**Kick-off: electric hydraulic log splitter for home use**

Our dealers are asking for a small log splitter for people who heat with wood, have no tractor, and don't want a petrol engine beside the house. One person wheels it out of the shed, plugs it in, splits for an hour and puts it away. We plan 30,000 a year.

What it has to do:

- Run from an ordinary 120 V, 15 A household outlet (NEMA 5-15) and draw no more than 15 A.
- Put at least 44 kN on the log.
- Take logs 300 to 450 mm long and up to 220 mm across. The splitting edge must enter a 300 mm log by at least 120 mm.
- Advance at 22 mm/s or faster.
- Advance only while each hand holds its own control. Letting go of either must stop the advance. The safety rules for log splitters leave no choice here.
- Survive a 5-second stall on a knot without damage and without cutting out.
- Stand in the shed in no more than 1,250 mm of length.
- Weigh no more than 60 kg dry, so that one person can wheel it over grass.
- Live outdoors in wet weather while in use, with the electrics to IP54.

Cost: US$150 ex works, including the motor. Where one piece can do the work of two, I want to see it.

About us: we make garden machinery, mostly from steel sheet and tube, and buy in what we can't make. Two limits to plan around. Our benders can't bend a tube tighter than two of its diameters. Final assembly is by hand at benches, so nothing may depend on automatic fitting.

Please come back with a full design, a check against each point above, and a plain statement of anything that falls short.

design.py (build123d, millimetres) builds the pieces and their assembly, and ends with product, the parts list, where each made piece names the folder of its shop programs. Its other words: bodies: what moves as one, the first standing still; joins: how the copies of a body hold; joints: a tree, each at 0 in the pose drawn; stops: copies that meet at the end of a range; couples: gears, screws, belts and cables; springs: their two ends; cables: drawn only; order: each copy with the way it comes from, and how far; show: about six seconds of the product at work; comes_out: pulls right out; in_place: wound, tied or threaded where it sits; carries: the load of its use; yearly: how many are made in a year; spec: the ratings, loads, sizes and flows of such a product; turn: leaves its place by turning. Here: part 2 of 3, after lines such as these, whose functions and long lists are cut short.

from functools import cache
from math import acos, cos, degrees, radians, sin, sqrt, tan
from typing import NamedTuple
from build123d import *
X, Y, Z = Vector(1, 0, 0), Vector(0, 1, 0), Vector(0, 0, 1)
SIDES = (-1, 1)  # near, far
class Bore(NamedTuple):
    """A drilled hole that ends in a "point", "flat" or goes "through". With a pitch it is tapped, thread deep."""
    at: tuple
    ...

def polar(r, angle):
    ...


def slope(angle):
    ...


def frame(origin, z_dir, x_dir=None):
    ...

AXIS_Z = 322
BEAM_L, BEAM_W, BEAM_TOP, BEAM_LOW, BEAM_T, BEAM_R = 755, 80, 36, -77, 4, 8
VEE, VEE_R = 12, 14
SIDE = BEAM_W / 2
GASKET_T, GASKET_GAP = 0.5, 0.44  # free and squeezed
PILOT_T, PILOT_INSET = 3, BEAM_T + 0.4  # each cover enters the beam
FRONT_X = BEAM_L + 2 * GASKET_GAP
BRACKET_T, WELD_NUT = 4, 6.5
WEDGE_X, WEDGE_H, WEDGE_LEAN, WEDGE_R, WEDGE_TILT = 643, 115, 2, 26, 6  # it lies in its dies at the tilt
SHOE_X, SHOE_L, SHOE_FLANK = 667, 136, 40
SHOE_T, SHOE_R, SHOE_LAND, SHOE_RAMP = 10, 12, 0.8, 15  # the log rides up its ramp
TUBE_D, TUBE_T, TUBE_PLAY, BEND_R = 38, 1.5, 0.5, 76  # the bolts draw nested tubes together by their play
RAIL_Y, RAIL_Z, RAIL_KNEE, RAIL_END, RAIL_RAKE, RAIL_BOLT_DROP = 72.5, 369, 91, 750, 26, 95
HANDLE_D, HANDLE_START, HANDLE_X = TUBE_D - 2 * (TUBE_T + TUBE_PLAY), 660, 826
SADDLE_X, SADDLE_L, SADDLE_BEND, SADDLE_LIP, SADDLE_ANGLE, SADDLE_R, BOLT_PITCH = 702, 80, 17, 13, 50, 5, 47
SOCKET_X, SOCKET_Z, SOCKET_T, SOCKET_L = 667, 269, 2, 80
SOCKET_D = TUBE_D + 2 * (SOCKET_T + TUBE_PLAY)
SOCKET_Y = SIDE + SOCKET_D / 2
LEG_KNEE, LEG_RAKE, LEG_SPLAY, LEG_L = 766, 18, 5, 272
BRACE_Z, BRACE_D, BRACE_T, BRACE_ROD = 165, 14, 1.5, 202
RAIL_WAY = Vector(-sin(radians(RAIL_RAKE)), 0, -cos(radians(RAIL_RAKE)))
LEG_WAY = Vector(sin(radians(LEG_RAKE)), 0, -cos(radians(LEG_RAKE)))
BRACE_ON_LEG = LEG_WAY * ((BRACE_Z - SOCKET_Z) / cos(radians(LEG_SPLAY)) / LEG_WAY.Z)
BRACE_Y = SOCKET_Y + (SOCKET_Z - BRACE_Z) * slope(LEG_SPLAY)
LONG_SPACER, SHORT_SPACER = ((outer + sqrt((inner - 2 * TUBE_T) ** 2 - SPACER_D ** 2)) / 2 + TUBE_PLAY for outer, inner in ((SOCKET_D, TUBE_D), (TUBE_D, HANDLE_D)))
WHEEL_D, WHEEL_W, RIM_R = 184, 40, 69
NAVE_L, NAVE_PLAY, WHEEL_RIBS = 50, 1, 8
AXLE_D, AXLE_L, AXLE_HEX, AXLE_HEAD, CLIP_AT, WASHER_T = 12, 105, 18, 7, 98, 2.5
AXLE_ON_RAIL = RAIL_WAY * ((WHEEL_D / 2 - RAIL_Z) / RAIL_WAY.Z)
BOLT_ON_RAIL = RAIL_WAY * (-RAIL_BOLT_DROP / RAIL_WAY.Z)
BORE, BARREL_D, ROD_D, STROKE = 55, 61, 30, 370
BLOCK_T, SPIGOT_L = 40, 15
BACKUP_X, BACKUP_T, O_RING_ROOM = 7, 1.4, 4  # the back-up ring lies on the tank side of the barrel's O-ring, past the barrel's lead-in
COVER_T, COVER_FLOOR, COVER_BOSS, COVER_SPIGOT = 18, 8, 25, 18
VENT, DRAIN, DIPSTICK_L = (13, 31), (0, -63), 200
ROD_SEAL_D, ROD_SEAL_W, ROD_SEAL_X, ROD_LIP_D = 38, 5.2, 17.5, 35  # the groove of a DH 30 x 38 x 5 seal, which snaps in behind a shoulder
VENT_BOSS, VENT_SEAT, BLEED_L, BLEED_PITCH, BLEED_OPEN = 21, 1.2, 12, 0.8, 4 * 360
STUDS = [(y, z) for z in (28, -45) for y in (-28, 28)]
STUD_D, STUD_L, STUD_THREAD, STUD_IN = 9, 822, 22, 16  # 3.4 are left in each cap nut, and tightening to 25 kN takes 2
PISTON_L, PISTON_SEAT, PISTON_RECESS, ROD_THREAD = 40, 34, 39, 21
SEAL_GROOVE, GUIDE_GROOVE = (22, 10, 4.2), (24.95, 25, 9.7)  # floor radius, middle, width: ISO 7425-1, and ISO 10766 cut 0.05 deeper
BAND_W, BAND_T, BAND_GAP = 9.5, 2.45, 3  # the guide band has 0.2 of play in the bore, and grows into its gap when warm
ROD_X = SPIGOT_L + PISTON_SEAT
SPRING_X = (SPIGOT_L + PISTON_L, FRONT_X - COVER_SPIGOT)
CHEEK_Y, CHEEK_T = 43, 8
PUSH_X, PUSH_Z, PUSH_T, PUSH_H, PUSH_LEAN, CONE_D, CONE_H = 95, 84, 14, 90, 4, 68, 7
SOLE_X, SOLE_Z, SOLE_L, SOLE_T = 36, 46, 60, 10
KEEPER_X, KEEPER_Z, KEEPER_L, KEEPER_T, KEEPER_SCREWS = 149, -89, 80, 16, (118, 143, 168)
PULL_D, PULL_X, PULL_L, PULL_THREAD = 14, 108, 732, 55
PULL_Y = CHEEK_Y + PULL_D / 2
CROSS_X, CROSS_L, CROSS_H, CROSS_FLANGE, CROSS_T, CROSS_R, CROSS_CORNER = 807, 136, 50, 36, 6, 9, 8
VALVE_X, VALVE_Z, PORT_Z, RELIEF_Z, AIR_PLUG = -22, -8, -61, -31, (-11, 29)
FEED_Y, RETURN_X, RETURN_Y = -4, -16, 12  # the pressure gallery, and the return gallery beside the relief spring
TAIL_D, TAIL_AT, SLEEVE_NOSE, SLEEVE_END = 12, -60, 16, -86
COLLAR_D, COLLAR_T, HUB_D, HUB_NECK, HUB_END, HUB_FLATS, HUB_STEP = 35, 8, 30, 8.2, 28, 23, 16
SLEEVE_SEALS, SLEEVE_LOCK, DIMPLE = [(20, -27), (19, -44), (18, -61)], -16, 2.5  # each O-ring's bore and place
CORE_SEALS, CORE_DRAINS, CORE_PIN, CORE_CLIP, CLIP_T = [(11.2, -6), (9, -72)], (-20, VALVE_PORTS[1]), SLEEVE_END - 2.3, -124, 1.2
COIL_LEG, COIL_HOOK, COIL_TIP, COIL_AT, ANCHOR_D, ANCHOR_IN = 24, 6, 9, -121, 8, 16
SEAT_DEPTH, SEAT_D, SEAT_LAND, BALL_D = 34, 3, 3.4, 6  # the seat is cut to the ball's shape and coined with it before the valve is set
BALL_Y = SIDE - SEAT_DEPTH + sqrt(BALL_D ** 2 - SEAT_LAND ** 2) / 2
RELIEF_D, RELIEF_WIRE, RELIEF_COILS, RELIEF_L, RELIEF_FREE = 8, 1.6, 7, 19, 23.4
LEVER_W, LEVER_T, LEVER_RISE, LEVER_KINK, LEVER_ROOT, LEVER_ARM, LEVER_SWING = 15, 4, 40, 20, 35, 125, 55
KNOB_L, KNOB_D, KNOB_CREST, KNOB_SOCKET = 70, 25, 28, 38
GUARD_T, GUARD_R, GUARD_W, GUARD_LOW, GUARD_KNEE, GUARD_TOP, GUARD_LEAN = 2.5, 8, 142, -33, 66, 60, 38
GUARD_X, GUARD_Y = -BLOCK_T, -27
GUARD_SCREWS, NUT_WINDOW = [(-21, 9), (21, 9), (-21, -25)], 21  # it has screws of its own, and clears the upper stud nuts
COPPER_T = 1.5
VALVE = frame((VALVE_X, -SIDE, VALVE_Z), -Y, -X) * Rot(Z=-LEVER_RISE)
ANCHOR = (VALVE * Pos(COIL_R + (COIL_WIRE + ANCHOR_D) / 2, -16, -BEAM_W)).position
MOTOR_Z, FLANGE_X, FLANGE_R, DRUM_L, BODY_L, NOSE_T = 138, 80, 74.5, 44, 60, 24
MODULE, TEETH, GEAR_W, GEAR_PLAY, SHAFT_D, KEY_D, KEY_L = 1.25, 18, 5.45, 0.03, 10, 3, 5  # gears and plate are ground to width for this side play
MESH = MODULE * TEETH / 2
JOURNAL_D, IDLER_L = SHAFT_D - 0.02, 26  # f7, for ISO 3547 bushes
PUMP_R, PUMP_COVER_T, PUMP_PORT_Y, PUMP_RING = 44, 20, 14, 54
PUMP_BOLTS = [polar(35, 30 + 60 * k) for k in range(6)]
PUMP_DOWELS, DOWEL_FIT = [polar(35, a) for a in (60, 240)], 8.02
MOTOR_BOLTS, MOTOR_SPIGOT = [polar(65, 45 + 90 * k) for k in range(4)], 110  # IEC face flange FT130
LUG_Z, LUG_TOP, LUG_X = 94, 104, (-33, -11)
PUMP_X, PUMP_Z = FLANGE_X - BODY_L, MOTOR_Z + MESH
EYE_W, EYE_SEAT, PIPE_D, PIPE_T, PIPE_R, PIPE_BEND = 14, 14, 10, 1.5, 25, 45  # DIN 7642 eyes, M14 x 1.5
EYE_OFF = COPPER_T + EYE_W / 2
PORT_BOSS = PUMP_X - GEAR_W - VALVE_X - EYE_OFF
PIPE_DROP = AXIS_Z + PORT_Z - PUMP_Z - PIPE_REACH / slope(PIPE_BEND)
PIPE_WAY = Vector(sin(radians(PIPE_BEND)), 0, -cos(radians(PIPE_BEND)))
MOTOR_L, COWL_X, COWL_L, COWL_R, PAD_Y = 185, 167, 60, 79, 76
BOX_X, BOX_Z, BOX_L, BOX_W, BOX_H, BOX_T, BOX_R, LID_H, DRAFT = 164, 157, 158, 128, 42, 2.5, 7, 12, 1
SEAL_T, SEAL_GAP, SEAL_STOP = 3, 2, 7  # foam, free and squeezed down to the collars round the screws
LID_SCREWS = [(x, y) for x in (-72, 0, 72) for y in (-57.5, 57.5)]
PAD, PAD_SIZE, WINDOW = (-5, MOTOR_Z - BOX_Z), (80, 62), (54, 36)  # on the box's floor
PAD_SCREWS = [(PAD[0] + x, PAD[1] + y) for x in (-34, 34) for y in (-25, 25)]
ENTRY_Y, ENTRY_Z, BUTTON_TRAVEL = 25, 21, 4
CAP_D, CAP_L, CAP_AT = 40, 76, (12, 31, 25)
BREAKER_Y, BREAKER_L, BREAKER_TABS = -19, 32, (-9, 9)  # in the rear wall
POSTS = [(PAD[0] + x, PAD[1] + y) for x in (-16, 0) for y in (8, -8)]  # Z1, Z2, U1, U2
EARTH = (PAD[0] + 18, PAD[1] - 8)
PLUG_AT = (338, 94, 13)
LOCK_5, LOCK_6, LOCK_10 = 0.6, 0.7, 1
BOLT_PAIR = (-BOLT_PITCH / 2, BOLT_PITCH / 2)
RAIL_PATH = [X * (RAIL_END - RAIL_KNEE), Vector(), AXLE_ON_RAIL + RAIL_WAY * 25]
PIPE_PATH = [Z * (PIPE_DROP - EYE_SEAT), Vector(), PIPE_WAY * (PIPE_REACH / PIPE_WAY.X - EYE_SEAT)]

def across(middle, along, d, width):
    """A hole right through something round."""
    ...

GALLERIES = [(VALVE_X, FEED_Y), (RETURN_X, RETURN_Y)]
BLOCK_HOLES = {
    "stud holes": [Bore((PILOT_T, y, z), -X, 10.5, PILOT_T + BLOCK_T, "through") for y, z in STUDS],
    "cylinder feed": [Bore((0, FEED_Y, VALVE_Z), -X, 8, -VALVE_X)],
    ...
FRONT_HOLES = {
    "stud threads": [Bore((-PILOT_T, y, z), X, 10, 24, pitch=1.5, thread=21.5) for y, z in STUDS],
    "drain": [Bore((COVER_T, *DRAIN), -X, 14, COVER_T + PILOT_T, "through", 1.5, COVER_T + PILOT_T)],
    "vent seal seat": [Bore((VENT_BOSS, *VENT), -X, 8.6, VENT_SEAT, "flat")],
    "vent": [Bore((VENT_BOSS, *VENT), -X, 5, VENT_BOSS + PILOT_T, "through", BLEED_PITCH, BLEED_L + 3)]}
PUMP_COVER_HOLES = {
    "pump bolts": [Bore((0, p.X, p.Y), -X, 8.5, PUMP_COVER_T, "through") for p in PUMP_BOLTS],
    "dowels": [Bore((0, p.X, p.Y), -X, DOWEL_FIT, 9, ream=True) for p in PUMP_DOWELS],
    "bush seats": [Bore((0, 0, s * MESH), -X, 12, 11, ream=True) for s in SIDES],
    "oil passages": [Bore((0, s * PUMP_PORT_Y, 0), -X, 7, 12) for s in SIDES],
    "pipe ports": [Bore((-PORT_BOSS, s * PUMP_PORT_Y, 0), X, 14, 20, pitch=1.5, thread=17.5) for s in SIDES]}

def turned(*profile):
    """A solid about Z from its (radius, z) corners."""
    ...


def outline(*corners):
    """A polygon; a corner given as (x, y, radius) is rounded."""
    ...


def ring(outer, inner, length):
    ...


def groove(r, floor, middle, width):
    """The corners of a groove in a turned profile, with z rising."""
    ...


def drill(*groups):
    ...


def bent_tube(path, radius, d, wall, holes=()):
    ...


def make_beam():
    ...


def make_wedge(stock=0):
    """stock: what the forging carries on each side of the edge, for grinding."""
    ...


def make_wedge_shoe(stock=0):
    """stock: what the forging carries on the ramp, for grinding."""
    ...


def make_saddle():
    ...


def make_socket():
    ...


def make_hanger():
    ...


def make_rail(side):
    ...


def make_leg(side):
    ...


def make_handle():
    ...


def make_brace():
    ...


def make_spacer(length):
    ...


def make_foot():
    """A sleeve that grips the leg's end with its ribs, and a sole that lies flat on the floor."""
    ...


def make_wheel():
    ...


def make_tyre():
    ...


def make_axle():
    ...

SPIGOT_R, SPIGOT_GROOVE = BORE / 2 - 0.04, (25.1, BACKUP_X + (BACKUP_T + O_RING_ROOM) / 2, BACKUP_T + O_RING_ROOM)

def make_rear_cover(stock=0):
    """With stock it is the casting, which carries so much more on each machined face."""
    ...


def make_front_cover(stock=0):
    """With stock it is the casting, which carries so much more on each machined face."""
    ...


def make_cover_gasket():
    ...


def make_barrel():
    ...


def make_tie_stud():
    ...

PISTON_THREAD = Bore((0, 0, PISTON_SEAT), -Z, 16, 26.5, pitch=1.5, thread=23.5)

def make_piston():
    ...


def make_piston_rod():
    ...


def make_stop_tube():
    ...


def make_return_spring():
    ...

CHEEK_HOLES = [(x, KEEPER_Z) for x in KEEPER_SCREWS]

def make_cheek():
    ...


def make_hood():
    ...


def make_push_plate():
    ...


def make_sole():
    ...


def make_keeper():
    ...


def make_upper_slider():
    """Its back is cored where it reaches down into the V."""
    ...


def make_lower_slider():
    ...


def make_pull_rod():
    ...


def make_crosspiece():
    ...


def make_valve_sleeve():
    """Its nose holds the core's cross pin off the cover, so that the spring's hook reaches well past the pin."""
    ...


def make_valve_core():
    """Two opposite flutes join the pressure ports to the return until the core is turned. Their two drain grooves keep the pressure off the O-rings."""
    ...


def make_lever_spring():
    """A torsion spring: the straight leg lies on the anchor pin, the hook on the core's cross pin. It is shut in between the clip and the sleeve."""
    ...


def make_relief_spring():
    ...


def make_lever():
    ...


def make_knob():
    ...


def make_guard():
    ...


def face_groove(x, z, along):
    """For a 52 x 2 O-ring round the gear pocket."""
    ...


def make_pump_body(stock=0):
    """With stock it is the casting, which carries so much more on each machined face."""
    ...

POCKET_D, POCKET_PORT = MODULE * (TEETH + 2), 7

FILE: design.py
def make_gear_plate(stock=0):
    """With stock it is the sintered blank, which carries so much more on its faces, in its pocket and in its dowel holes."""
    with BuildPart() as plate:
        with BuildSketch(Plane.YZ.offset(stock)):
            Circle(PUMP_R)
            SlotCenterToCenter(2 * PUMP_PORT_Y, POCKET_PORT, mode=Mode.SUBTRACT)
            with Locations((0, MESH), (0, -MESH)):
                Circle(POCKET_D / 2 - stock, mode=Mode.SUBTRACT)
            with Locations(*PUMP_BOLTS):
                Circle(4.25, mode=Mode.SUBTRACT)
            with Locations(*PUMP_DOWELS):
                Circle(DOWEL_FIT / 2 - stock, mode=Mode.SUBTRACT)
        extrude(amount=-GEAR_W - 2 * stock)
    return plate.part


# One groove drains the shaft's bush to the suction port; two let out the oil that the teeth trap
COVER_GROOVES = [[(0, -MESH), (PUMP_PORT_Y, 0)], *([(s * 2.75, 0), (s * PUMP_PORT_Y, 0)] for s in SIDES)]

def make_pump_cover(stock=0):
    with BuildPart() as cover:
        with BuildSketch(Plane.YZ.offset(stock)):
            Circle(PUMP_R + stock * slope(2))
        extrude(amount=-PUMP_COVER_T - stock, taper=2)
        with BuildSketch(Plane.YZ.offset(-PUMP_COVER_T)):
            SlotCenterToCenter(2 * PUMP_PORT_Y, 25)
        extrude(amount=PUMP_COVER_T - PORT_BOSS - stock, taper=5)
        if stock:  # cored leads for the ports
            add([frame(b.at, X) * turned((0, -stock), (5.7, -stock), (4.7, 18, 3), (0, 18)) for b in PUMP_COVER_HOLES["pipe ports"]], mode=Mode.SUBTRACT)
        else:
            face_groove(0, 0, -X)
            with BuildSketch(Plane.YZ):
                for ends in COVER_GROOVES:
                    SlotArc(Edge.make_line(*ends), 2)
            extrude(amount=-1, mode=Mode.SUBTRACT)
            drill(*PUMP_COVER_HOLES.values())
    return cover.part


def make_gear(stock=0):
    """Involute teeth of 20 degrees, with a seat for a round key."""
    base, root, tip = MESH * cos(radians(20)), MESH - 1.25 * MODULE, POCKET_D / 2 - 0.04

    def unwound(r):
        return degrees(tan(acos(base / r)) - acos(base / r))

    radii = [base + (tip - base) * k / 4 for k in range(5)]
    flank = [(r, 90 / TEETH - 0.15 + unwound(MESH) - unwound(r)) for r in radii]
    with BuildPart() as gear:
        with BuildSketch(mode=Mode.PRIVATE) as tooth:
            with BuildLine():
                a, b = [Spline(*(polar(r, s * angle) for r, angle in flank)) for s in SIDES]
                ThreePointArc(a @ 1, (tip, 0), b @ 1)
                Polyline(a @ 0, (a @ 0) * 0.8, (b @ 0) * 0.8, b @ 0)
            make_face()
        with BuildSketch():
            Circle(root)
            with PolarLocations(0, TEETH):
                add(tooth.sketch)
            Circle(SHAFT_D / 2 - stock, mode=Mode.SUBTRACT)
            with Locations((SHAFT_D / 2, 0)):
                Circle(KEY_D / 2 + 0.025, mode=Mode.SUBTRACT)
        extrude(amount=(GEAR_W - GEAR_PLAY) / 2 + stock, both=True)
    return gear.part


def idler_profile(stock=0):
    r, end = JOURNAL_D / 2, IDLER_L / 2
    return [(0, -end), (r - 0.5, -end), (r + stock, 1 - end), (r + stock, end - 1), (r - 0.5, end), (0, end)]


def make_idler_pin():
    with BuildPart() as pin:
        add(turned(*idler_profile()))
        with BuildSketch(Plane.YZ.offset(SHAFT_D / 2)):
            SlotCenterToCenter(KEY_L, KEY_D, rotation=90)
            split(bisect_by=Plane.YZ)
        revolve(axis=Axis((SHAFT_D / 2, 0, 0), Z), mode=Mode.SUBTRACT)
    return pin.part


def make_oil_pipe():
    return bent_tube(PIPE_PATH, PIPE_R, PIPE_D, PIPE_T)


# ---------------------------------------------------------------- switch box
def entry(y, end=1):
    """On the outside of the box's front (1) or rear (-1) wall, z pointing out."""
    return frame((end * (BOX_L / 2 - (BOX_H - ENTRY_Z) * slope(DRAFT)), y, ENTRY_Z), (X * end).rotate(Axis.Y, end * DRAFT))


ENTRIES = {1: [(ENTRY_Y, 22.3), (-ENTRY_Y, 16.3)], -1: [(BREAKER_Y, 11.3)]}  # 22 mm switch, M16 gland; M11 breaker


def make_switch_box():
    rim = Plane.XY.offset(BOX_H)
    with BuildPart() as box:
        with BuildSketch(rim):
            RectangleRounded(BOX_L, BOX_W, BOX_R)
        extrude(amount=-BOX_H, taper=DRAFT)
        with BuildSketch(rim):
            RectangleRounded(BOX_L - 2 * BOX_T, BOX_W - 2 * BOX_T, BOX_R - BOX_T)
        extrude(amount=BOX_T - BOX_H, taper=DRAFT, mode=Mode.SUBTRACT)
        with Locations(*LID_SCREWS):
            add(turned((0, 1), (5.7, 1), (5.1, BOX_H), (SEAL_STOP / 2, BOX_H), (SEAL_STOP / 2, BOX_H + SEAL_GAP), (0, BOX_H + SEAL_GAP)))
            add(turned((0, BOX_H - 13), (1.55, BOX_H - 13), (1.7, BOX_H + SEAL_GAP), (0, BOX_H + SEAL_GAP)), mode=Mode.SUBTRACT)
            add(turned((0, 0), (3.5, 0), (3.1, BOX_H - 15.5), (0, BOX_H - 15.5)), mode=Mode.SUBTRACT)
        with Locations(*PAD_SCREWS):
            add(ring(SEAL_STOP, 4.5, -SEAL_GAP))
        x, y, z = CAP_AT  # a slotted rib takes the capacitor's stud
        with BuildSketch(Plane.XY.offset(BOX_T)), Locations((x + 1.5, y)):
            Rectangle(3 + 2 * (z - BOX_T) * slope(0.6), 34)
        extrude(amount=z + 7, taper=0.6)
        with BuildSketch(Plane((x, y, z), Y, X)):
            add(outline((-4.2, -4.2, 4), (4.2, -4.2, 4), (4.6, 15), (-4.6, 15)))
        extrude(amount=5, both=True, mode=Mode.SUBTRACT)
        with BuildSketch():
            with Locations(PAD):
                RectangleRounded(*WINDOW, 3)
            with Locations(*PAD_SCREWS):
                Circle(2.25)
        extrude(amount=BOX_T, mode=Mode.SUBTRACT)
        drill([Bore((end * BOX_L / 2, y, ENTRY_Z), X * -end, d, 2 * BOX_T, "through") for end in ENTRIES for y, d in ENTRIES[end]])
    return box.part


def make_box_lid():
    with BuildPart() as lid:
        for inset, mode in ((0, Mode.ADD), (BOX_T, Mode.SUBTRACT)):
            half, top = BOX_W / 2 - 1.4 * inset, LID_H - inset
            with BuildPart(mode=mode):
                with BuildSketch():
                    RectangleRounded(BOX_L - 2 * inset, BOX_W - 2 * inset, BOX_R - inset)
                extrude(amount=top, taper=2)
                for s in SIDES:
                    split(bisect_by=Plane((0, s * half, 3), z_dir=(0, -s, -1)))
                with Locations(*LID_SCREWS):
                    add(turned((0, 3 - 2 * inset), (4.3 + 0.6 * inset, 3 - 2 * inset), (4.8 + 0.6 * inset, LID_H), (0, LID_H)), mode=Mode.SUBTRACT)
        with Locations(*LID_SCREWS):
            Hole(2.25)  # with room for the nylon to swell
    return lid.part


def make_lid_gasket():
    with BuildPart() as gasket:
        with BuildSketch():
            RectangleRounded(BOX_L, BOX_W, BOX_R)
            RectangleRounded(BOX_L - 7, BOX_W - 7, BOX_R - 3.5, mode=Mode.SUBTRACT)
            with Locations(*LID_SCREWS):
                Circle(6)
                Circle(SEAL_STOP / 2, mode=Mode.SUBTRACT)
        extrude(amount=SEAL_T)
    return gasket.part


def make_box_gasket():
    with BuildPart() as gasket:
        with BuildSketch():
            with Locations(PAD):
                RectangleRounded(*PAD_SIZE, 5)
                RectangleRounded(*WINDOW, 3, mode=Mode.SUBTRACT)
            with Locations(*PAD_SCREWS):
                Circle(SEAL_STOP / 2, mode=Mode.SUBTRACT)
        extrude(amount=SEAL_T)
    return gasket.part


# ---------------------------------------------------------------- bought units
MOTOR = frame((FLANGE_X, 0, MOTOR_Z), X)
BOX = frame((BOX_X, -PAD_Y - SEAL_GAP, BOX_Z), -Y)
COWL_SCREWS = [frame(polar(COWL_R, a) + Z * (COWL_X + 8), polar(1, a), Z) for a in (0, 120, 240)]

def make_motor():
    pad = MOTOR.inverse() * BOX * Pos(Z=-SEAL_GAP)
    with BuildPart() as motor:
        add(turned((7.55, -3), (MOTOR_SPIGOT / 2 - 0.02, -3), (MOTOR_SPIGOT / 2 - 0.02, 0), (74, 0), (74, 18), (64, 18),
                   (64, MOTOR_L), (7.55, MOTOR_L)))
        with BuildSketch(Plane.XY.offset(18)):
            with PolarLocations(68, 30):
                Rectangle(12, 2.5)
            with PolarLocations(67, len(COWL_SCREWS)):  # ribs over the through bolts
                SlotOverall(18, 9)
        extrude(amount=COWL_X - 18)
        with BuildSketch(Plane.XY.offset(COWL_X)):
            with PolarLocations(70, len(COWL_SCREWS)):
                Rectangle(20, 14)
            Circle(COWL_R - 1, mode=Mode.INTERSECT)
        extrude(amount=MOTOR_L - COWL_X)
        with BuildSketch(Plane(pad)), Locations(PAD):
            RectangleRounded(*PAD_SIZE, 5)
        extrude(amount=-22)
        with Locations(*(pad * Pos(p) for p in (*PAD_SCREWS, EARTH))):
            Cylinder(2, 22, mode=Mode.SUBTRACT)
        with Locations(*COWL_SCREWS):
            Cylinder(2.5, 26, mode=Mode.SUBTRACT)
        with Locations(*MOTOR_BOLTS):
            Cylinder(4, 30, mode=Mode.SUBTRACT)
    return motor.part


def make_fan_cowl():
    with BuildPart() as cowl:
        add(turned((COWL_R, 0), (COWL_R, COWL_L, 16), (54, COWL_L), (47, COWL_L - 3), (0, COWL_L - 3),
                   (0, COWL_L - 4), (47, COWL_L - 4), (54, COWL_L - 1), (COWL_R - 1, COWL_L - 1, 15), (COWL_R - 1, 0)))
        with BuildSketch(Plane(Z * COWL_L, X + Y, Z)):
            with Locations(*(p for p in GridLocations(5.5, 5.5, 13, 13).local_locations if 10 < p.position.length < 44)):
                Circle(2.2)
        extrude(amount=-5, mode=Mode.SUBTRACT)
        with Locations(*(Pos(Z=-COWL_X) * place for place in COWL_SCREWS)):
            Cylinder(2.75, 6, mode=Mode.SUBTRACT)
    return cowl.part


def make_motor_shaft():
    """With its fan, and the long end that carries the pump's gear: slender all the way, so that it follows the pump's bushes."""
    r, tip = JOURNAL_D / 2, -BODY_L - GEAR_W - 10
    with BuildPart() as shaft:
        add(turned((0, tip), (r - 0.7, tip), (r, tip + 1.5), (r, -5, 2), (10, -5), (10, -3.1), (7.5, -3.1), (7.5, MOTOR_L + 0.1), (14, MOTOR_L + 0.1),
                   (14, MOTOR_L + 5), (62, MOTOR_L + 5), (62, MOTOR_L + 7), (14, MOTOR_L + 7), (14, MOTOR_L + 30), (0, MOTOR_L + 30)))
        with BuildSketch(Plane.XY.offset(MOTOR_L + 7)), PolarLocations(37, 8):
            Rectangle(48, 2)
        extrude(amount=20)
        with Locations((SHAFT_D / 2, 0, -BODY_L - GEAR_W / 2)):
            Cylinder(KEY_D / 2, KEY_L + 0.1, mode=Mode.SUBTRACT)
    return shaft.part


def make_terminal_board():
    with BuildPart() as board:
        with BuildSketch(), Locations((PAD[0] - 8, PAD[1])):
            RectangleRounded(32, 32, 2)
        extrude(amount=8)
        with BuildSketch(), Locations(*POSTS):
            Circle(2.5)
        extrude(amount=14)
    return board.part


def make_switch():
    with BuildPart() as switch:
        add(turned((0, -28), (10.5, -28), (10.5, -12), (11, -12), (11, 0), (16, 0), (16, 17, 2), (10.2, 17), (10.2, 14), (12, 14), (12, 12 - BUTTON_TRAVEL), (0, 12 - BUTTON_TRAVEL)))
        with Locations((-5, 0, -32), (5, 0, -32)):
            Box(0.8, 6.3, 8)
    return switch.part


def make_button():
    return turned((0, 12), (11.8, 12), (11.8, 14), (10, 14), (10, 32, 2), (0, 32))


def make_gland():
    with BuildPart() as gland:
        add(turned((0, -9), (8, -9), (8, 0), (10, 0), (10, 20, 2), (7.5, 20), (6, 60), (0, 60)))
        add(make_nut(0, 22, 6))
        add(Pos(Z=9) * make_nut(0, 22, 7))
        Hole(4.5)
    return gland.part


def make_capacitor():
    with BuildPart() as capacitor:
        add(turned((0, -12), (4, -12), (4, 0), (CAP_D / 2, 0, 2), (CAP_D / 2, CAP_L, 2), (0, CAP_L)))
    return capacitor.part


def make_breaker():
    """Its body lies behind the wall, its bush and reset button point through."""
    with BuildPart() as breaker:
        with BuildSketch():
            RectangleRounded(29, 14, 1)
        extrude(amount=-BREAKER_L)
        add(turned((0, 0), (5.5, 0), (5.5, 10), (3, 10), (3, 15), (0, 15)))
        with Locations(*((x, 0, -BREAKER_L - 4) for x in BREAKER_TABS)):
            Box(0.8, 6.3, 8)
    return breaker.part


def make_breaker_boot():
    with BuildPart() as boot:
        add(make_nut(11, 16, 6))
        add(turned((5.7, 6), (7, 6), (7, 17, 4), (0, 17), (0, 16), (5.7, 16, 3)))
    return boot.part


def make_plug():
    """NEMA 5-15P."""
    with BuildPart() as plug:
        with BuildSketch(Plane.YZ) as grip:
            Rectangle(28, 26)
            chamfer(grip.vertices(), 6)
        extrude(amount=34)
        chamfer(plug.faces().sort_by(Axis.X)[0].edges(), 4)
        with Locations((42, -6.35, -4.5), (42, 6.35, -4.5)):
            Box(16, 1.5, 6.35)
        add(frame((34, 0, 7.4), X) * turned((0, 0), (2.4, 0), (2.4, 20, 2), (0, 20)))
    return plug.part


# ---------------------------------------------------------------- standard parts
@cache
def make_nut(d, flats, height):
    with BuildPart() as nut:
        with BuildSketch():
            RegularPolygon(flats / 2, 6, major_radius=False)
        extrude(amount=height)
        add(turned((d / 2, 0), (flats / 2, 0), (flats / 2 + height / 2, height / 2), (flats / 2, height), (d / 2, height)), mode=Mode.INTERSECT)
    return nut.part


def make_insert_nut():
    with BuildPart() as nut:
        add(make_nut(8, 13, 6.8))
        add(turned((4, 6.8), (6.1, 6.8), (5.2, 9.2), (4, 9.2)))
    return nut.part


def make_cap_nut():
    with BuildPart() as nut:
        add(make_nut(10, 16, 8))
        add(turned((5, 8), (7.6, 8), (7.6, 20, 7.3), (0, 20), (0, 12), (5, 12)))
    return nut.part


@cache
def make_bolt(d, length, flats, height):
    with BuildPart() as bolt:
        add(make_nut(0, flats, height))
        add(Pos(Z=-length) * ring(d, 0, length))
    return bolt.part


@cache
def make_screw(d, length, head, height, rounding, key):
    with BuildPart() as screw:
        add(turned((0, -length), (d / 2, -length), (d / 2, 0), (head / 2, 0), (head / 2, height, rounding), (0, height)))
        with BuildSketch(Plane.XY.offset(height)):
            RegularPolygon(key / 2, 6, major_radius=False)
        extrude(amount=-0.55 * height, mode=Mode.SUBTRACT)
    return screw.part


def make_set_screw(d, length):
    with BuildPart() as screw:
        add(ring(d, 0, -length))
        with BuildSketch():
            RegularPolygon(d / 4, 6, major_radius=False)
        extrude(amount=-0.4 * length, mode=Mode.SUBTRACT)
    return screw.part


def make_tube_plug():
    r = TUBE_D / 2 - TUBE_T + 0.4
    return turned((0, 1), (r - 2, 1), (r - 2, -14), (r - 1, -14), (r, -11), *groove(r, r - 0.6, -8, 3), *groove(r, r - 0.6, -3.5, 3), (r, 0), (TUBE_D / 2, 0), (TUBE_D / 2, 3, 2), (0, 3))


def make_o_ring(bore, cord):
    with BuildPart() as o_ring:
        Torus((bore + cord) / 2, cord / 2)
    return o_ring.part


def make_guide_band():
    floor = GUIDE_GROOVE[0]
    with BuildPart() as band:
        add(ring(2 * (floor + BAND_T), 2 * floor, BAND_W))
        with Locations((floor, 0)):
            Box(floor, BAND_GAP, 2 * BAND_W, mode=Mode.SUBTRACT)
    return band.part


def make_rod_seal():
    """Its heel lies against the groove's shoulder, and its wiper lip points out through it."""
    return turned((14.6, -5), (19.1, -5), (19.1, 0), (17, 0), (15.4, 1.5), (14.6, 1.5))


def make_banjo_eye():
    with BuildPart() as eye:
        Cylinder(12, EYE_W)
        add(frame((0, 0, 0), X) * ring(13.6, 0, EYE_SEAT + 10))
        add(frame((0, 0, 0), X) * turned((0, 0), (3.5, 0), (3.5, EYE_SEAT), (5.05, EYE_SEAT), (5.05, 30), (0, 30)), mode=Mode.SUBTRACT)
        add(turned((0, -4.5), (7, -4.5), (9.5, -2), (9.5, 2), (7, 4.5), (0, 4.5)), mode=Mode.SUBTRACT)
        Hole(7.05)
    return eye.part


def make_banjo_bolt():
    with BuildPart() as bolt:
        add(make_bolt(14, 32, 19, 6))
        drill([Bore((0, 0, -32), Z, 8, 27), across((0, 0, -EYE_OFF), X, 6, 16)])
    return bolt.part


def make_dipstick():
    """With the machine stood on its wheel end, 3.2 L lie between its two grooves."""
    with BuildPart() as plug:
        add(make_screw(14, 16, 20, 6, 1, 6))
        add(turned((0, -DIPSTICK_L), (2.5, -DIPSTICK_L), *groove(2.5, 2, 10 - DIPSTICK_L, 1.5), *groove(2.5, 2, 40 - DIPSTICK_L, 1.5), (2.5, 0), (0, 0)))
    return plug.part


def make_bleed_screw():
    """Once it is undone, air passes along the flat on its shank."""
    with BuildPart() as screw:
        add(ring(5, 0, -BLEED_L))
        split(bisect_by=Plane.YZ.offset(-1.5))
        add(turned((0, 0), (5.2, 0), (3.5, 10), (0, 10)))
        with BuildSketch(Plane.XZ):
            add(outline((-3, 5), (3, 5), (11, 10, 2), (8, 15, 2), (0, 9), (-8, 15, 2), (-11, 10, 2)))
        extrude(amount=1, both=True)
    return screw.part


def make_hairpin():
    with BuildPart() as clip:
        with BuildLine() as centre:
            FilletPolyline((14, 0), (-26, 0), (-26, 12), (-16, 12), (-9, 3.5), (0, 9), (8, 4), (15, 7), radius=3)
        with BuildSketch(Plane.YZ.offset(14)):
            Circle(1.25)
        sweep(path=centre.wire())
    return clip.part


def make_clip():
    with BuildPart() as clip:
        add(ring(20, 10, CLIP_T))
        with Locations((10, 0)):
            Box(20, 8.5, 4, mode=Mode.SUBTRACT)
    return clip.part


# ---------------------------------------------------------------- places
def on_axis(x, y=0, z=0, way=None):
    """A place counted from the cylinder's axis; a round piece's z points along way."""
    return frame((x, y, AXIS_Z + z), way) if way else Pos(x, y, AXIS_Z + z)


def foot_place(leg):
    up = (leg * Pos(-LEG_WAY)).position - leg.position
    return frame(leg.position - up * LEG_L, up, Z - up * up.Z)


RAILS = [Pos(RAIL_KNEE, s * RAIL_Y, RAIL_Z) for s in SIDES]
LEGS = [Pos(LEG_KNEE, s * SOCKET_Y, SOCKET_Z) * Rot(X=s * LEG_SPLAY) for s in SIDES]
SOCKETS = [leg * Pos(SOCKET_X - LEG_KNEE, 0, -TUBE_PLAY) for leg in LEGS]
WELD_NUTS = [rail * frame(BOLT_ON_RAIL + Y * (s * (SIDE + BRACKET_T - RAIL_Y)), Y * s) for s, rail in zip(SIDES, RAILS)]
AXLES = [rail * frame(AXLE_ON_RAIL + Y * (s * TUBE_D / 2), Y * s) for s, rail in zip(SIDES, RAILS)]
WHEELS = [axle * Pos(Z=WASHER_T + NAVE_PLAY / 2 + NAVE_L - WHEEL_W / 2) for axle in AXLES]
HEADS = [axle * Pos(Z=2 * WASHER_T + NAVE_PLAY + NAVE_L) for axle in AXLES]
BRACE = Pos(LEG_KNEE + BRACE_ON_LEG.X, 0, BRACE_Z)
BRACE_NUT = BRACE_Y + TUBE_D / 2 / cos(radians(LEG_SPLAY)) + 8 * slope(LEG_SPLAY)
HUB = on_axis(0) * VALVE
KNOB = HUB * Pos(LEVER_ROOT, 0, HUB_END - LEVER_T / 2) * Rot(Z=LEVER_KINK) * frame((LEVER_ARM - KNOB_SOCKET, 0, 0), X)
RELIEF_Y = BALL_Y + sqrt(BALL_D ** 2 - (RELIEF_D - 2 * RELIEF_WIRE) ** 2) / 2  # the ball nests in the spring
EYES = [place for s in SIDES for place in (frame((VALVE_X, s * (SIDE + EYE_OFF), AXIS_Z + PORT_Z), Y * s, -Z),
                                           frame((VALVE_X, s * PUMP_PORT_Y, PUMP_Z), -X, Vector(0, s * PIPE_WAY.X, -PIPE_WAY.Z)))]
PUMP = frame((PUMP_X, 0, PUMP_Z), X)
GEARS = [PUMP * Pos(0, y, -GEAR_W / 2) * Rot(Z=turn) for y, turn in ((-MESH, 0), (MESH, 180 / TEETH))]
HANGER_SCREWS = [frame((FLANGE_X + x, s * (SIDE + BRACKET_T), MOTOR_Z + LUG_Z), Y * s) for s in SIDES for x in LUG_X]
SWITCH, GLAND = entry(ENTRY_Y), entry(-ENTRY_Y)
BLEED = on_axis(FRONT_X + VENT_BOSS, *VENT, X)
BREAKER = BOX * entry(BREAKER_Y, -1) * Pos(Z=-BOX_T)
CAPACITOR = BOX * frame(Vector(CAP_AT) - X * 0.2, -X)

if __name__ == "__main__":
    saddle, socket, hanger, foot = make_saddle(), make_socket(), make_hanger(), make_foot()
    long_spacer, short_spacer = make_spacer(LONG_SPACER), make_spacer(SHORT_SPACER)
    wheel, tyre, axle, hairpin = make_wheel(), make_tyre(), make_axle(), make_hairpin()
    gasket, stud, cheek, pull_rod = make_cover_gasket(), make_tie_stud(), make_cheek(), make_pull_rod()
    gear, pipe, eye, banjo_bolt = make_gear(), make_oil_pipe(), make_banjo_eye(), make_banjo_bolt()
    cap_nut, insert_nut, thin_nut = make_cap_nut(), make_insert_nut(), make_nut(14, 21, 7)
    tube_bolt, copper_10, copper_14 = make_screw(8, 50, 14, 4.4, 3.7, 5), ring(16, 10.2, COPPER_T), ring(20, 14.2, COPPER_T)
    lock_5, lock_6, lock_10 = ring(9, 5.3, LOCK_5), ring(10, 6.4, LOCK_6), ring(16, 10.5, LOCK_10)
    sleeve_rings = [HUB * Pos(Z=z) * make_o_ring(bore, 2) for bore, z in SLEEVE_SEALS]
    core_rings = [HUB * Pos(Z=z) * make_o_ring(bore, 1.8) for bore, z in CORE_SEALS]
    assembly = Compound(children=[
        on_axis(GASKET_GAP) * make_beam(),  # Beam-1
        on_axis(SHOE_X, 0, BEAM_TOP) * make_wedge_shoe(),  # Wedge shoe-1
        on_axis(WEDGE_X, 0, BEAM_TOP + SHOE_T / cos(radians(VEE))) * make_wedge(),  # Wedge-1
        *[frame((SADDLE_X, s * RAIL_Y, RAIL_Z - TUBE_D / 2 - BRACKET_T), Z, X * s) * saddle for s in SIDES],  # Saddle
        *[place * socket for place in SOCKETS],  # Leg socket
        *[frame((FLANGE_X, y, MOTOR_Z + LUG_Z), -Y) * hanger for y in (-SIDE, SIDE + BRACKET_T)],  # Hanger
        *[place * make_nut(8, 14, WELD_NUT) for place in WELD_NUTS],  # Weld nut
        RAILS[0] * make_rail(-1),  # Near rail-1
        RAILS[1] * make_rail(1),  # Far rail-1
        *[place * long_spacer for place in (*(p * Pos(x, 0, -SOCKET_D / 2) for p in SOCKETS for x in BOLT_PAIR), *(p * Pos(Z=WELD_NUT) for p in WELD_NUTS))],  # Long spacer
        *[place * frame(BOLT_ON_RAIL + Y * (s * TUBE_D / 2), Y * s) * tube_bolt for s, place in zip(SIDES, RAILS)],  # Rail screw
        *[place * frame(RAIL_PATH[-1], RAIL_WAY, Y) * make_tube_plug() for place in RAILS],  # Rail cap
        Pos(HANDLE_X, 0, RAIL_Z - TUBE_PLAY) * make_handle(),  # Handle-1
        *[frame((SADDLE_X + x, s * RAIL_Y, RAIL_Z + TUBE_D / 2), -Z) * short_spacer for s in SIDES for x in BOLT_PAIR],  # Short spacer
        *[Pos(SADDLE_X + x, s * RAIL_Y, RAIL_Z + TUBE_D / 2) * make_screw(8, 55, 14, 4.4, 3.7, 5) for s in SIDES for x in BOLT_PAIR],  # Handle bolt
        *[frame((SADDLE_X + x, s * RAIL_Y, RAIL_Z - TUBE_D / 2 - BRACKET_T), -Z) * insert_nut for s in SIDES for x in BOLT_PAIR],  # Handle nut
        LEGS[0] * make_leg(-1),  # Near leg-1
        LEGS[1] * make_leg(1),  # Far leg-1
        *[place * Pos(x, 0, SOCKET_D / 2) * tube_bolt for place in SOCKETS for x in BOLT_PAIR],  # Leg bolt
        *[place * frame((x, 0, -SOCKET_D / 2), -Z) * make_nut(8, 13, 6.8) for place in SOCKETS for x in BOLT_PAIR],  # Leg nut
        *[foot_place(leg) * foot for leg in LEGS],  # Foot
        BRACE * make_brace(),  # Brace-1
        BRACE * frame((0, BRACE_ROD / 2, 0), Y) * ring(10, 0, -BRACE_ROD),  # Brace rod-1
        *[BRACE * frame((0, s * BRACE_NUT, 0), Y * s) * cap_nut for s in SIDES],  # Brace nut
        *[place * wheel for place in WHEELS],  # Wheel
        *[place * tyre for place in WHEELS],  # Tyre
        *[place * axle for place in HEADS],  # Axle
        *[place * Pos(Z=z) * ring(24, 13, WASHER_T) for place in AXLES for z in (WASHER_T + NAVE_PLAY + NAVE_L, 0, -TUBE_D - WASHER_T)],  # Axle washer
        *[place * Pos(Z=-CLIP_AT) * hairpin for place in HEADS],  # Axle clip

        on_axis(0) * make_rear_cover(),  # Rear cover-1
        on_axis(FRONT_X) * make_front_cover(),  # Front cover-1
        *[on_axis(x - GASKET_T / 2, way=X) * gasket for x in (GASKET_GAP / 2, FRONT_X - GASKET_GAP / 2)],  # Cover gasket
        *[on_axis(FRONT_X + STUD_IN, *p, -X) * stud for p in STUDS],  # Tie stud
        *[on_axis(-BLOCK_T, *p, -X) * copper_10 for p in STUDS],  # Stud washer
        *[on_axis(-BLOCK_T - COPPER_T, *p, -X) * cap_nut for p in STUDS],  # Stud nut
        on_axis(PILOT_T, way=X) * make_barrel(),  # Barrel-1

        on_axis(BACKUP_X, way=X) * ring(BORE, 2 * SPIGOT_GROOVE[0], BACKUP_T),  # Back-up ring-1
        on_axis(BACKUP_X + BACKUP_T + O_RING_ROOM / 2, way=X) * make_o_ring(50, 3),  # Barrel O-ring-1
        on_axis(SPIGOT_L, way=X) * make_piston(),  # Piston-1
        on_axis(SPIGOT_L + SEAL_GROOVE[1], way=X) * make_o_ring(43.7, 3.55),  # Piston O-ring-1
        on_axis(SPIGOT_L + SEAL_GROOVE[1] - 2, way=X) * ring(BORE + 0.2, 49.8, 4),  # Slip ring-1
        on_axis(SPIGOT_L + GUIDE_GROOVE[1] - BAND_W / 2, way=X) * make_guide_band(),  # Guide band-1
        on_axis(ROD_X, way=X) * make_piston_rod(),  # Piston rod-1
        on_axis(ROD_X, way=X) * make_stop_tube(),  # Stop tube-1
        on_axis(SPRING_X[0], way=X) * make_return_spring(),  # Return spring-1
        on_axis(FRONT_X + ROD_SEAL_X + ROD_SEAL_W, way=X) * make_rod_seal(),  # Rod seal-1
        on_axis(FRONT_X + COVER_T, *DRAIN, X) * copper_14,  # Drain washer-1
        on_axis(FRONT_X + COVER_T + COPPER_T, *DRAIN, X) * make_dipstick(),  # Dipstick-1
        BLEED * Pos(Z=-VENT_SEAT / 2) * make_o_ring(5, 1.5),  # Bleed O-ring-1
        BLEED * make_bleed_screw(),  # Bleed screw-1

        *[on_axis(0, y, 0, -Y) * cheek for y in (-CHEEK_Y, CHEEK_Y + CHEEK_T)],  # Cheek
        on_axis(0) * make_hood(),  # Hood-1
        on_axis(PUSH_X, 0, PUSH_Z, X.rotate(Axis.Y, PUSH_LEAN)) * make_push_plate(),  # Push plate-1
        on_axis(SOLE_X, 0, SOLE_Z) * make_sole(),  # Sole-1
        on_axis(SOLE_X) * make_upper_slider(),  # Upper slider-1
        on_axis(KEEPER_X, 0, KEEPER_Z) * make_keeper(),  # Keeper-1
        on_axis(KEEPER_X) * make_lower_slider(),  # Lower slider-1
        *[on_axis(x, s * (CHEEK_Y + CHEEK_T), z, Y * s) * make_screw(8, 20, 13, 8, 0.8, 6) for s in SIDES for x, z in CHEEK_HOLES],  # Keeper screw
        *[on_axis(PULL_X, s * PULL_Y, 0, X) * pull_rod for s in SIDES],  # Pull rod
        on_axis(CROSS_X) * make_crosspiece(),  # Crosspiece-1
        on_axis(CROSS_X + CROSS_T, way=X) * lock_10,  # Rod washer-1
        on_axis(CROSS_X + CROSS_T + LOCK_10, way=X) * make_screw(10, 20, 17.5, 5.5, 4.6, 6),  # Rod screw-1
        *[on_axis(CROSS_X, s * PULL_Y, 0, -X) * thin_nut for s in SIDES],  # Back nut
        *[on_axis(CROSS_X + CROSS_T, s * PULL_Y, 0, X) * make_nut(14, 21, 12.8) for s in SIDES],  # Pull nut
        *[on_axis(CROSS_X + CROSS_T + 12.8, s * PULL_Y, 0, X) * thin_nut for s in SIDES],  # Lock nut

        HUB * make_valve_sleeve(),  # Valve sleeve-1
        sleeve_rings[0],  # Near sleeve O-ring-1
        sleeve_rings[1],  # Middle sleeve O-ring-1
        sleeve_rings[2],  # Far sleeve O-ring-1
        on_axis(*BLOCK_HOLES["sleeve lock"][0].at, -X) * make_set_screw(5, 8),  # Sleeve screw-1
        HUB * make_valve_core(),  # Valve core-1
        core_rings[0],  # Core O-ring-1
        core_rings[1],  # Tail O-ring-1
        HUB * frame((-TAIL_D / 2, 0, CORE_PIN), X) * ring(4.05, 2.4, 22),  # Cross pin-1
        HUB * Pos(Z=COIL_AT) * make_lever_spring(),  # Lever spring-1
        HUB * Pos(Z=CORE_CLIP) * make_clip(),  # Core clip-1
        on_axis(*(ANCHOR - Y * ANCHOR_IN), Y) * ring(ANCHOR_D + 0.05, 5, 65),  # Anchor pin-1
        HUB * Pos(Z=HUB_END - LEVER_T) * make_lever(),  # Lever-1
        HUB * Pos(Z=HUB_END) * lock_6,  # Lever washer-1
        HUB * Pos(Z=HUB_END + LOCK_6) * make_screw(6, 12, 10.5, 3.3, 2.8, 4),  # Lever screw-1
        KNOB * make_knob(),  # Knob-1
        on_axis(GUARD_X) * make_guard(),  # Guard-1
        *[on_axis(GUARD_X - GUARD_T, *p, -X) * lock_6 for p in GUARD_SCREWS],  # Guard washer
        *[on_axis(GUARD_X - GUARD_T - LOCK_6, *p, -X) * make_screw(6, 12, 10.5, 3.3, 2.8, 4) for p in GUARD_SCREWS],  # Guard screw
        on_axis(VALVE_X, BALL_Y, RELIEF_Z) * Sphere(BALL_D / 2),  # Relief ball-1
        on_axis(VALVE_X, RELIEF_Y, RELIEF_Z, Y) * make_relief_spring(),  # Relief spring-1
        on_axis(VALVE_X, RELIEF_Y + RELIEF_L + 20, RELIEF_Z, Y) * make_set_screw(10, 20),  # Relief adjuster-1
        on_axis(VALVE_X, SIDE, RELIEF_Z, Y) * copper_10,  # Relief washer-1
        on_axis(VALVE_X, SIDE + COPPER_T, RELIEF_Z, Y) * cap_nut,  # Relief cap nut-1
        *[on_axis(*p, BEAM_LOW, -Z) * ring(12, 8.2, COPPER_T) for p in GALLERIES],  # Gallery washer
        *[on_axis(*p, BEAM_LOW - COPPER_T, -Z) * make_screw(8, 10, 12, 3, 0.5, 4) for p in GALLERIES],  # Gallery screw
        on_axis(AIR_PLUG[0], -SIDE, AIR_PLUG[1], -Y) * copper_10,  # Air screw washer-1
        on_axis(AIR_PLUG[0], -SIDE - COPPER_T, AIR_PLUG[1], -Y) * make_bolt(10, 8, 17, 6),  # Air screw-1

        Pos(FLANGE_X, 0, MOTOR_Z) * make_pump_body(),  # Pump body-1
        Pos(PUMP_X, 0, PUMP_Z) * make_gear_plate(),  # Gear plate-1
        Pos(PUMP_X - GEAR_W, 0, PUMP_Z) * make_pump_cover(),  # Pump cover-1
        *[place * gear for place in GEARS],  # Gear
        *[place * Pos(SHAFT_D / 2, 0, -KEY_L / 2) * ring(KEY_D, 0, KEY_L) for place in GEARS],  # Gear key
        GEARS[1] * make_idler_pin(),  # Idler pin-1
        *[PUMP * Pos(p - Z * 13) * ring(8, 0, 22) for p in PUMP_DOWELS],  # Pump dowel
        *[PUMP * Pos(0, s * MESH, z) * ring(12.05, SHAFT_D + 0.03, 10) for z in (0.5, -GEAR_W - 10.5) for s in SIDES],  # Bush
        PUMP * Pos(0, -MESH, NOSE_T - 7) * ring(26.2, 9.4, 7),  # Shaft seal-1
        *[PUMP * Pos(Z=z) * make_o_ring(PUMP_RING - 2, 2) for z in (0.75, -GEAR_W - 0.75)],  # Pump O-ring
        *[PUMP * frame(p - Z * (GEAR_W + PUMP_COVER_T), -Z) * make_bolt(8, 40, 13, 5.3) for p in PUMP_BOLTS],  # Pump bolt
        *[MOTOR * frame(p - Z * DRUM_L, -Z) * make_bolt(8, 55, 13, 5.3) for p in MOTOR_BOLTS],  # Motor bolt
        *[place * ring(15, 8.4, 0.8) for place in HANGER_SCREWS],  # Hanger washer
        *[place * Pos(Z=0.8) * make_bolt(8, 16, 13, 5.3) for place in HANGER_SCREWS],  # Hanger screw
        *[frame((VALVE_X, s * (SIDE + EYE_OFF), AXIS_Z + PORT_Z - PIPE_DROP), Z, Y * -s) * pipe for s in SIDES],  # Oil pipe
        *[place * eye for place in EYES],  # Banjo eye
        *[place * Pos(Z=z) * copper_14 for z in (-EYE_OFF, EYE_W / 2) for place in EYES],  # Banjo washer
        *[place * Pos(Z=EYE_OFF) * banjo_bolt for place in EYES],  # Banjo bolt

        MOTOR * make_motor(),  # Motor-1
        MOTOR * make_motor_shaft(),  # Motor shaft-1
        MOTOR * Pos(Z=COWL_X) * make_fan_cowl(),  # Fan cowl-1
        *[MOTOR * place * lock_5 for place in COWL_SCREWS],  # Cowl washer
        *[MOTOR * place * Pos(Z=LOCK_5) * make_screw(5, 10, 9.5, 3.7, 2, 3) for place in COWL_SCREWS],  # Cowl screw
        BOX * Pos(Z=-SEAL_GAP) * make_terminal_board(),  # Terminal board-1
        BOX * Pos(*EARTH, -SEAL_GAP) * ring(9, 4.3, 0.8),  # Earth lug-1
        BOX * Pos(*EARTH, 0.8 - SEAL_GAP) * ring(8, 4.3, 0.5),  # Toothed washer-1
        BOX * Pos(*EARTH, 1.3 - SEAL_GAP) * make_screw(4, 8, 8, 3.1, 1.6, 2.5),  # Earth screw-1
        BOX * Pos(Z=-(SEAL_GAP + SEAL_T) / 2) * make_box_gasket(),  # Box gasket-1
        BOX * make_switch_box(),  # Switch box-1
        *[BOX * Pos(*p, BOX_T) * make_screw(4, 12, 8, 3.1, 1.6, 2.5) for p in PAD_SCREWS],  # Box screw
        BOX * SWITCH * make_switch(),  # Switch-1
        BOX * SWITCH * make_button(),  # Button-1
        BOX * SWITCH * Pos(Z=-BOX_T - 5) * make_nut(22, 27, 5),  # Switch nut-1
        BOX * GLAND * make_gland(),  # Gland-1
        BOX * GLAND * Pos(Z=-BOX_T - 5) * make_nut(16, 22, 5),  # Gland nut-1
        CAPACITOR * make_capacitor(),  # Capacitor-1
        CAPACITOR * Pos(Z=-10.1) * make_nut(8, 13, 6.8),  # Capacitor nut-1
        BREAKER * make_breaker(),  # Breaker-1
        BREAKER * Pos(Z=BOX_T) * make_breaker_boot(),  # Breaker boot-1
        BOX * Pos(Z=BOX_H + (SEAL_GAP - SEAL_T) / 2) * make_lid_gasket(),  # Lid gasket-1
        BOX * Pos(Z=BOX_H + SEAL_GAP) * make_box_lid(),  # Box lid-1
        *[BOX * Pos(*p, BOX_H + SEAL_GAP + 3) * make_screw(3.9, 16, 7.4, 3.2, 1.4, 2.5) for p in LID_SCREWS],  # Lid screw
        Pos(PLUG_AT) * make_plug(),  # Mains plug-1
    ])


# ---------------------------------------------------------------- product
def made(material, finish, *names, **more):
    return {name: {"folder": name.lower().replace(" ", "_"), "material": material, "finish": finish, **more} for name in names}


def bought(what, *names, **more):
    return {name: {"bought": what, **more} for name in names}


def thread(male, d, pitch, start, end, place=Location()):
    return {"male": male, "d": d, "pitch": pitch, "from": (place * Pos(Z=start)).position, "to": (place * Pos(Z=end)).position}


def n(name, last, first=1):
    return [f"{name}-{k}" for k in range(first, last + 1)]


def pair(name, k):
    return n(name, 2 * k, 2 * k - 1)


def put(way, travel, *copies):
    return {"put": copies, "from": way, "travel": travel}


def each(way, travel, *copies):
    return [put(way, travel, copy) for copy in copies]


def group(name, first, *steps):
    return {"group": name, "steps": [{"put": first}, *steps]}


def aim(place, way=Z):
    return (place * Pos(way)).position - place.position


def wire(colour, *points, d=2.5):
    """Through (place, point, direction) triples."""
    return {"d": d, "finish": f"{colour} rubber", "through": [["frame", (place * Pos(p)).position, aim(place, way)] for place, p, way in points]}


S235, S355, NBR = "mild steel S235", "structural steel S355", "rubber NBR"
A356 = "aluminium A356"  # aged to T6 before it is machined
GREY, WHITE, ZINC = "#b4b6b8 paint", "#e8e8e6 paint", "zinc steel"
STEEL = {"material": "steel", "finish": ZINC}
RUBBER = {"material": NBR, "finish": "black rubber"}
COPPER = {"material": "copper", "finish": "copper"}
SPRING_STEEL = {"material": "spring steel", "finish": ZINC}
MOTOR_UNIT = "capacitor motor 120 V 60 Hz 1500 W 3400 rpm IP54 with thermal protector and pump shaft"
SWITCH_UNIT = "momentary push button switch 22 mm 125 V 20 A 2 hp IP65"
CARRIAGE = [*n("Cheek", 2), "Hood-1", "Push plate-1", "Sole-1", "Upper slider-1", "Keeper-1", "Lower slider-1", *n("Keeper screw", 6), *n("Pull rod", 2)]
RAIL_COPIES = ["Near rail-1", "Far rail-1"]
CORD_LIE = [((0, 0, 0), -X), ((-35, 0, -2), -X), ((-48, -22, 12), (3, -4, 2)), ((86, -170, 106), (3, -4, 2))]
CORD_END = (BOX * GLAND, (0, 0, -14), -Z)
IN_GALLERY = [VALVE_X, FEED_Y, AXIS_Z - 28]
RATED_N = 47500  # 20 MPa on the bore

product = {
    "name": "Electric hydraulic log splitter",
    "yearly": 30000,
    "pieces": {
        **made(S355, GREY, "Beam", "Wedge shoe", "Saddle", "Hanger"),
        **made(S235, GREY, "Leg socket"),
        **made("steel C45", GREY, "Wedge"),
        **made(S235, WHITE, "Near rail", "Far rail", "Handle", "Near leg", "Far leg", "Brace", "Guard", "Hood"),
        **made(S355, WHITE, "Cheek", "Push plate", "Sole", "Keeper"),
        **made(S355, WHITE, "Pull rod"),  # cold-drawn, yield 450 MPa
        **made("steel C45", WHITE, "Crosspiece"),  # C45E+AC strip, spheroidised for its tight bends and hardened after them
        **made(S355, ZINC, "Lever", "Long spacer", "Short spacer"),
        **made(S235, ZINC, "Oil pipe"),
        **made("cold-heading steel C10C", ZINC, "Axle"),
        **made(S355, "steel", "Barrel"),  # cold-drawn E355 tube, sold honed to H8
        **made("aluminium 6061-T6", "aluminium", "Stop tube"),
        **made("alloy steel 42CrMo4", ZINC, "Tie stud", threads=[thread(True, 10, 1.5, z, z + STUD_THREAD) for z in (0, STUD_L - STUD_THREAD)]),
        **made("ductile iron", "steel", "Piston", threads=[thread(False, 16, 1.5, PISTON_SEAT, PISTON_SEAT - PISTON_THREAD.thread)]),
        **made("steel C45", "chrome", "Piston rod", threads=[thread(True, 16, 1.5, -3, -ROD_THREAD)]),
        **made("case-hardening steel 16MnCr5", "steel", "Valve sleeve", "Valve core", "Idler pin"),
        **made("spring steel", "steel", "Return spring", "Lever spring", "Relief spring"),  # the return spring is shot-peened
        **made("sintered steel", "steel", "Gear"),
        **made(A356, "aluminium", "Front cover", threads=[thread(False, 10, 1.5, 0, b.thread, frame(b.at, X)) for b in FRONT_HOLES["stud threads"]]),
        **made(A356, "aluminium", "Pump body", "Pump cover"),
        **made("sintered steel", "steel", "Gear plate"),  # its pores are sealed with resin
        **made(A356, "aluminium", "Rear cover", threads=[thread(False, 10, 1.5, 0, b.thread, frame(b.at, b.along)) for b in BLOCK_HOLES["relief chamber"]]),
        **made("acetal (POM)", "white plastic", "Upper slider", "Lower slider"),  # they run greased
        **made("PA6", "white plastic", "Wheel"),
        **made("PA6-GF30 V0", "#dcdcda plastic", "Switch box"),
        **made("PA6 V0", "#dcdcda plastic", "Box lid"),  # unfilled, so that its rim stays flat on the gasket
        **made("rubber NR", "black rubber", "Tyre"),
        **made(NBR, "light grey rubber", "Foot", "Knob"),
        **made("card", "grey plastic", "Cover gasket"),  # oil-proof aramid fibre jointing
        **made("foam", "black rubber", "Lid gasket", "Box gasket"),  # closed-cell NBR
        # Fixed metal threads that have no lock nut or lock washer are set with thread locker
        **bought("ISO7380 M8x55", "Handle bolt", finish=ZINC),
        **bought("ISO7380 M8x50", "Leg bolt", "Rail screw", finish=ZINC),
        **bought("ISO7380 M10x20", "Rod screw", finish=ZINC),
        **bought("ISO7380 M6x12", "Lever screw", "Guard screw", finish=ZINC),
        **bought("ISO4762 M8x20", "Keeper screw", finish=ZINC),
        **bought("ISO4017 M8x40", "Pump bolt"),
        **bought("ISO4017 M8x55", "Motor bolt"),
        **bought("ISO4017 M8x16", "Hanger screw"),

        **bought("ISO7045 M5x10", "Cowl screw"),
        **bought("ISO7045 M4x12", "Box screw"),
        **bought("ISO7045 M4x8", "Earth screw"),
        **bought("TAPPING 3.9x16", "Lid screw"),
        **bought("ISO4026 M5x8", "Sleeve screw"),
        **bought("ISO4026 M10x20", "Relief adjuster"),
        **bought(f"ROD M10x{BRACE_ROD}", "Brace rod"),
        **bought("ISO7040 M8", "Handle nut"),
        **bought("ISO4032 M8", "Leg nut", "Capacitor nut"),
        **bought("ISO4032 M14", "Pull nut"),
        **bought("ISO4035 M14", "Back nut", "Lock nut"),
        **bought("DIN1587 M10", "Stud nut", "Brace nut", "Relief cap nut"),
        **bought("ISO7089 M12", "Axle washer"),
        **bought("DIN6799 10", "Core clip"),
        **bought("ISO2338 3x5", "Gear key"),
        **bought("ISO2338 8x22", "Pump dowel"),
        **bought("BALL 6", "Relief ball"),
        **bought("ORING 50x3", "Barrel O-ring", material=NBR),
        **bought("ORING 43.7x3.55", "Piston O-ring", material=NBR),
        **bought("ORING 52x2", "Pump O-ring", material=NBR),
        **bought("ORING 20x2", "Near sleeve O-ring", material=NBR),
        **bought("ORING 19x2", "Middle sleeve O-ring", material=NBR),
        **bought("ORING 18x2", "Far sleeve O-ring", material=NBR),
        **bought("ORING 11.2x1.8", "Core O-ring", material=NBR),
        **bought("ORING 9x1.8", "Tail O-ring", material=NBR),
        **bought("ORING 5x1.5", "Bleed O-ring", material=NBR),
        **bought("spring pin ISO 8752 4 x 22", "Cross pin", material="spring steel", finish="blackened steel"),
        **bought("spring pin ISO 8752 8 x 65", "Anchor pin", material="spring steel", finish="blackened steel"),
        **bought("hairpin clip of 2.5 mm wire for a 12 mm shaft", "Axle clip", material="spring steel", finish=ZINC, flexible=True),
        **bought("weld nut DIN 929 M8", "Weld nut", material=S235, finish=GREY, threads=[thread(False, 8, 1.25, 0, WELD_NUT)]),
        **bought("copper sealing washer DIN 7603 10 x 16 x 1.5", "Stud washer", "Relief washer", "Air screw washer", **COPPER),
        **bought("copper sealing washer DIN 7603 14 x 20 x 1.5", "Drain washer", "Banjo washer", **COPPER),
        **bought("copper sealing washer DIN 7603 8 x 12 x 1.5", "Gallery washer", **COPPER),
        **bought("closing screw M8x1 with collar and hexagon socket", "Gallery screw", **STEEL, threads=[thread(True, 8, 1, 0, -10)]),
        **bought("closing screw DIN 7604 M10x1", "Air screw", **STEEL, threads=[thread(True, 10, 1, 0, -8)]),
        **bought("oil drain screw M14x1.5 with dipstick", "Dipstick", **STEEL, threads=[thread(True, 14, 1.5, 0, -16)]),
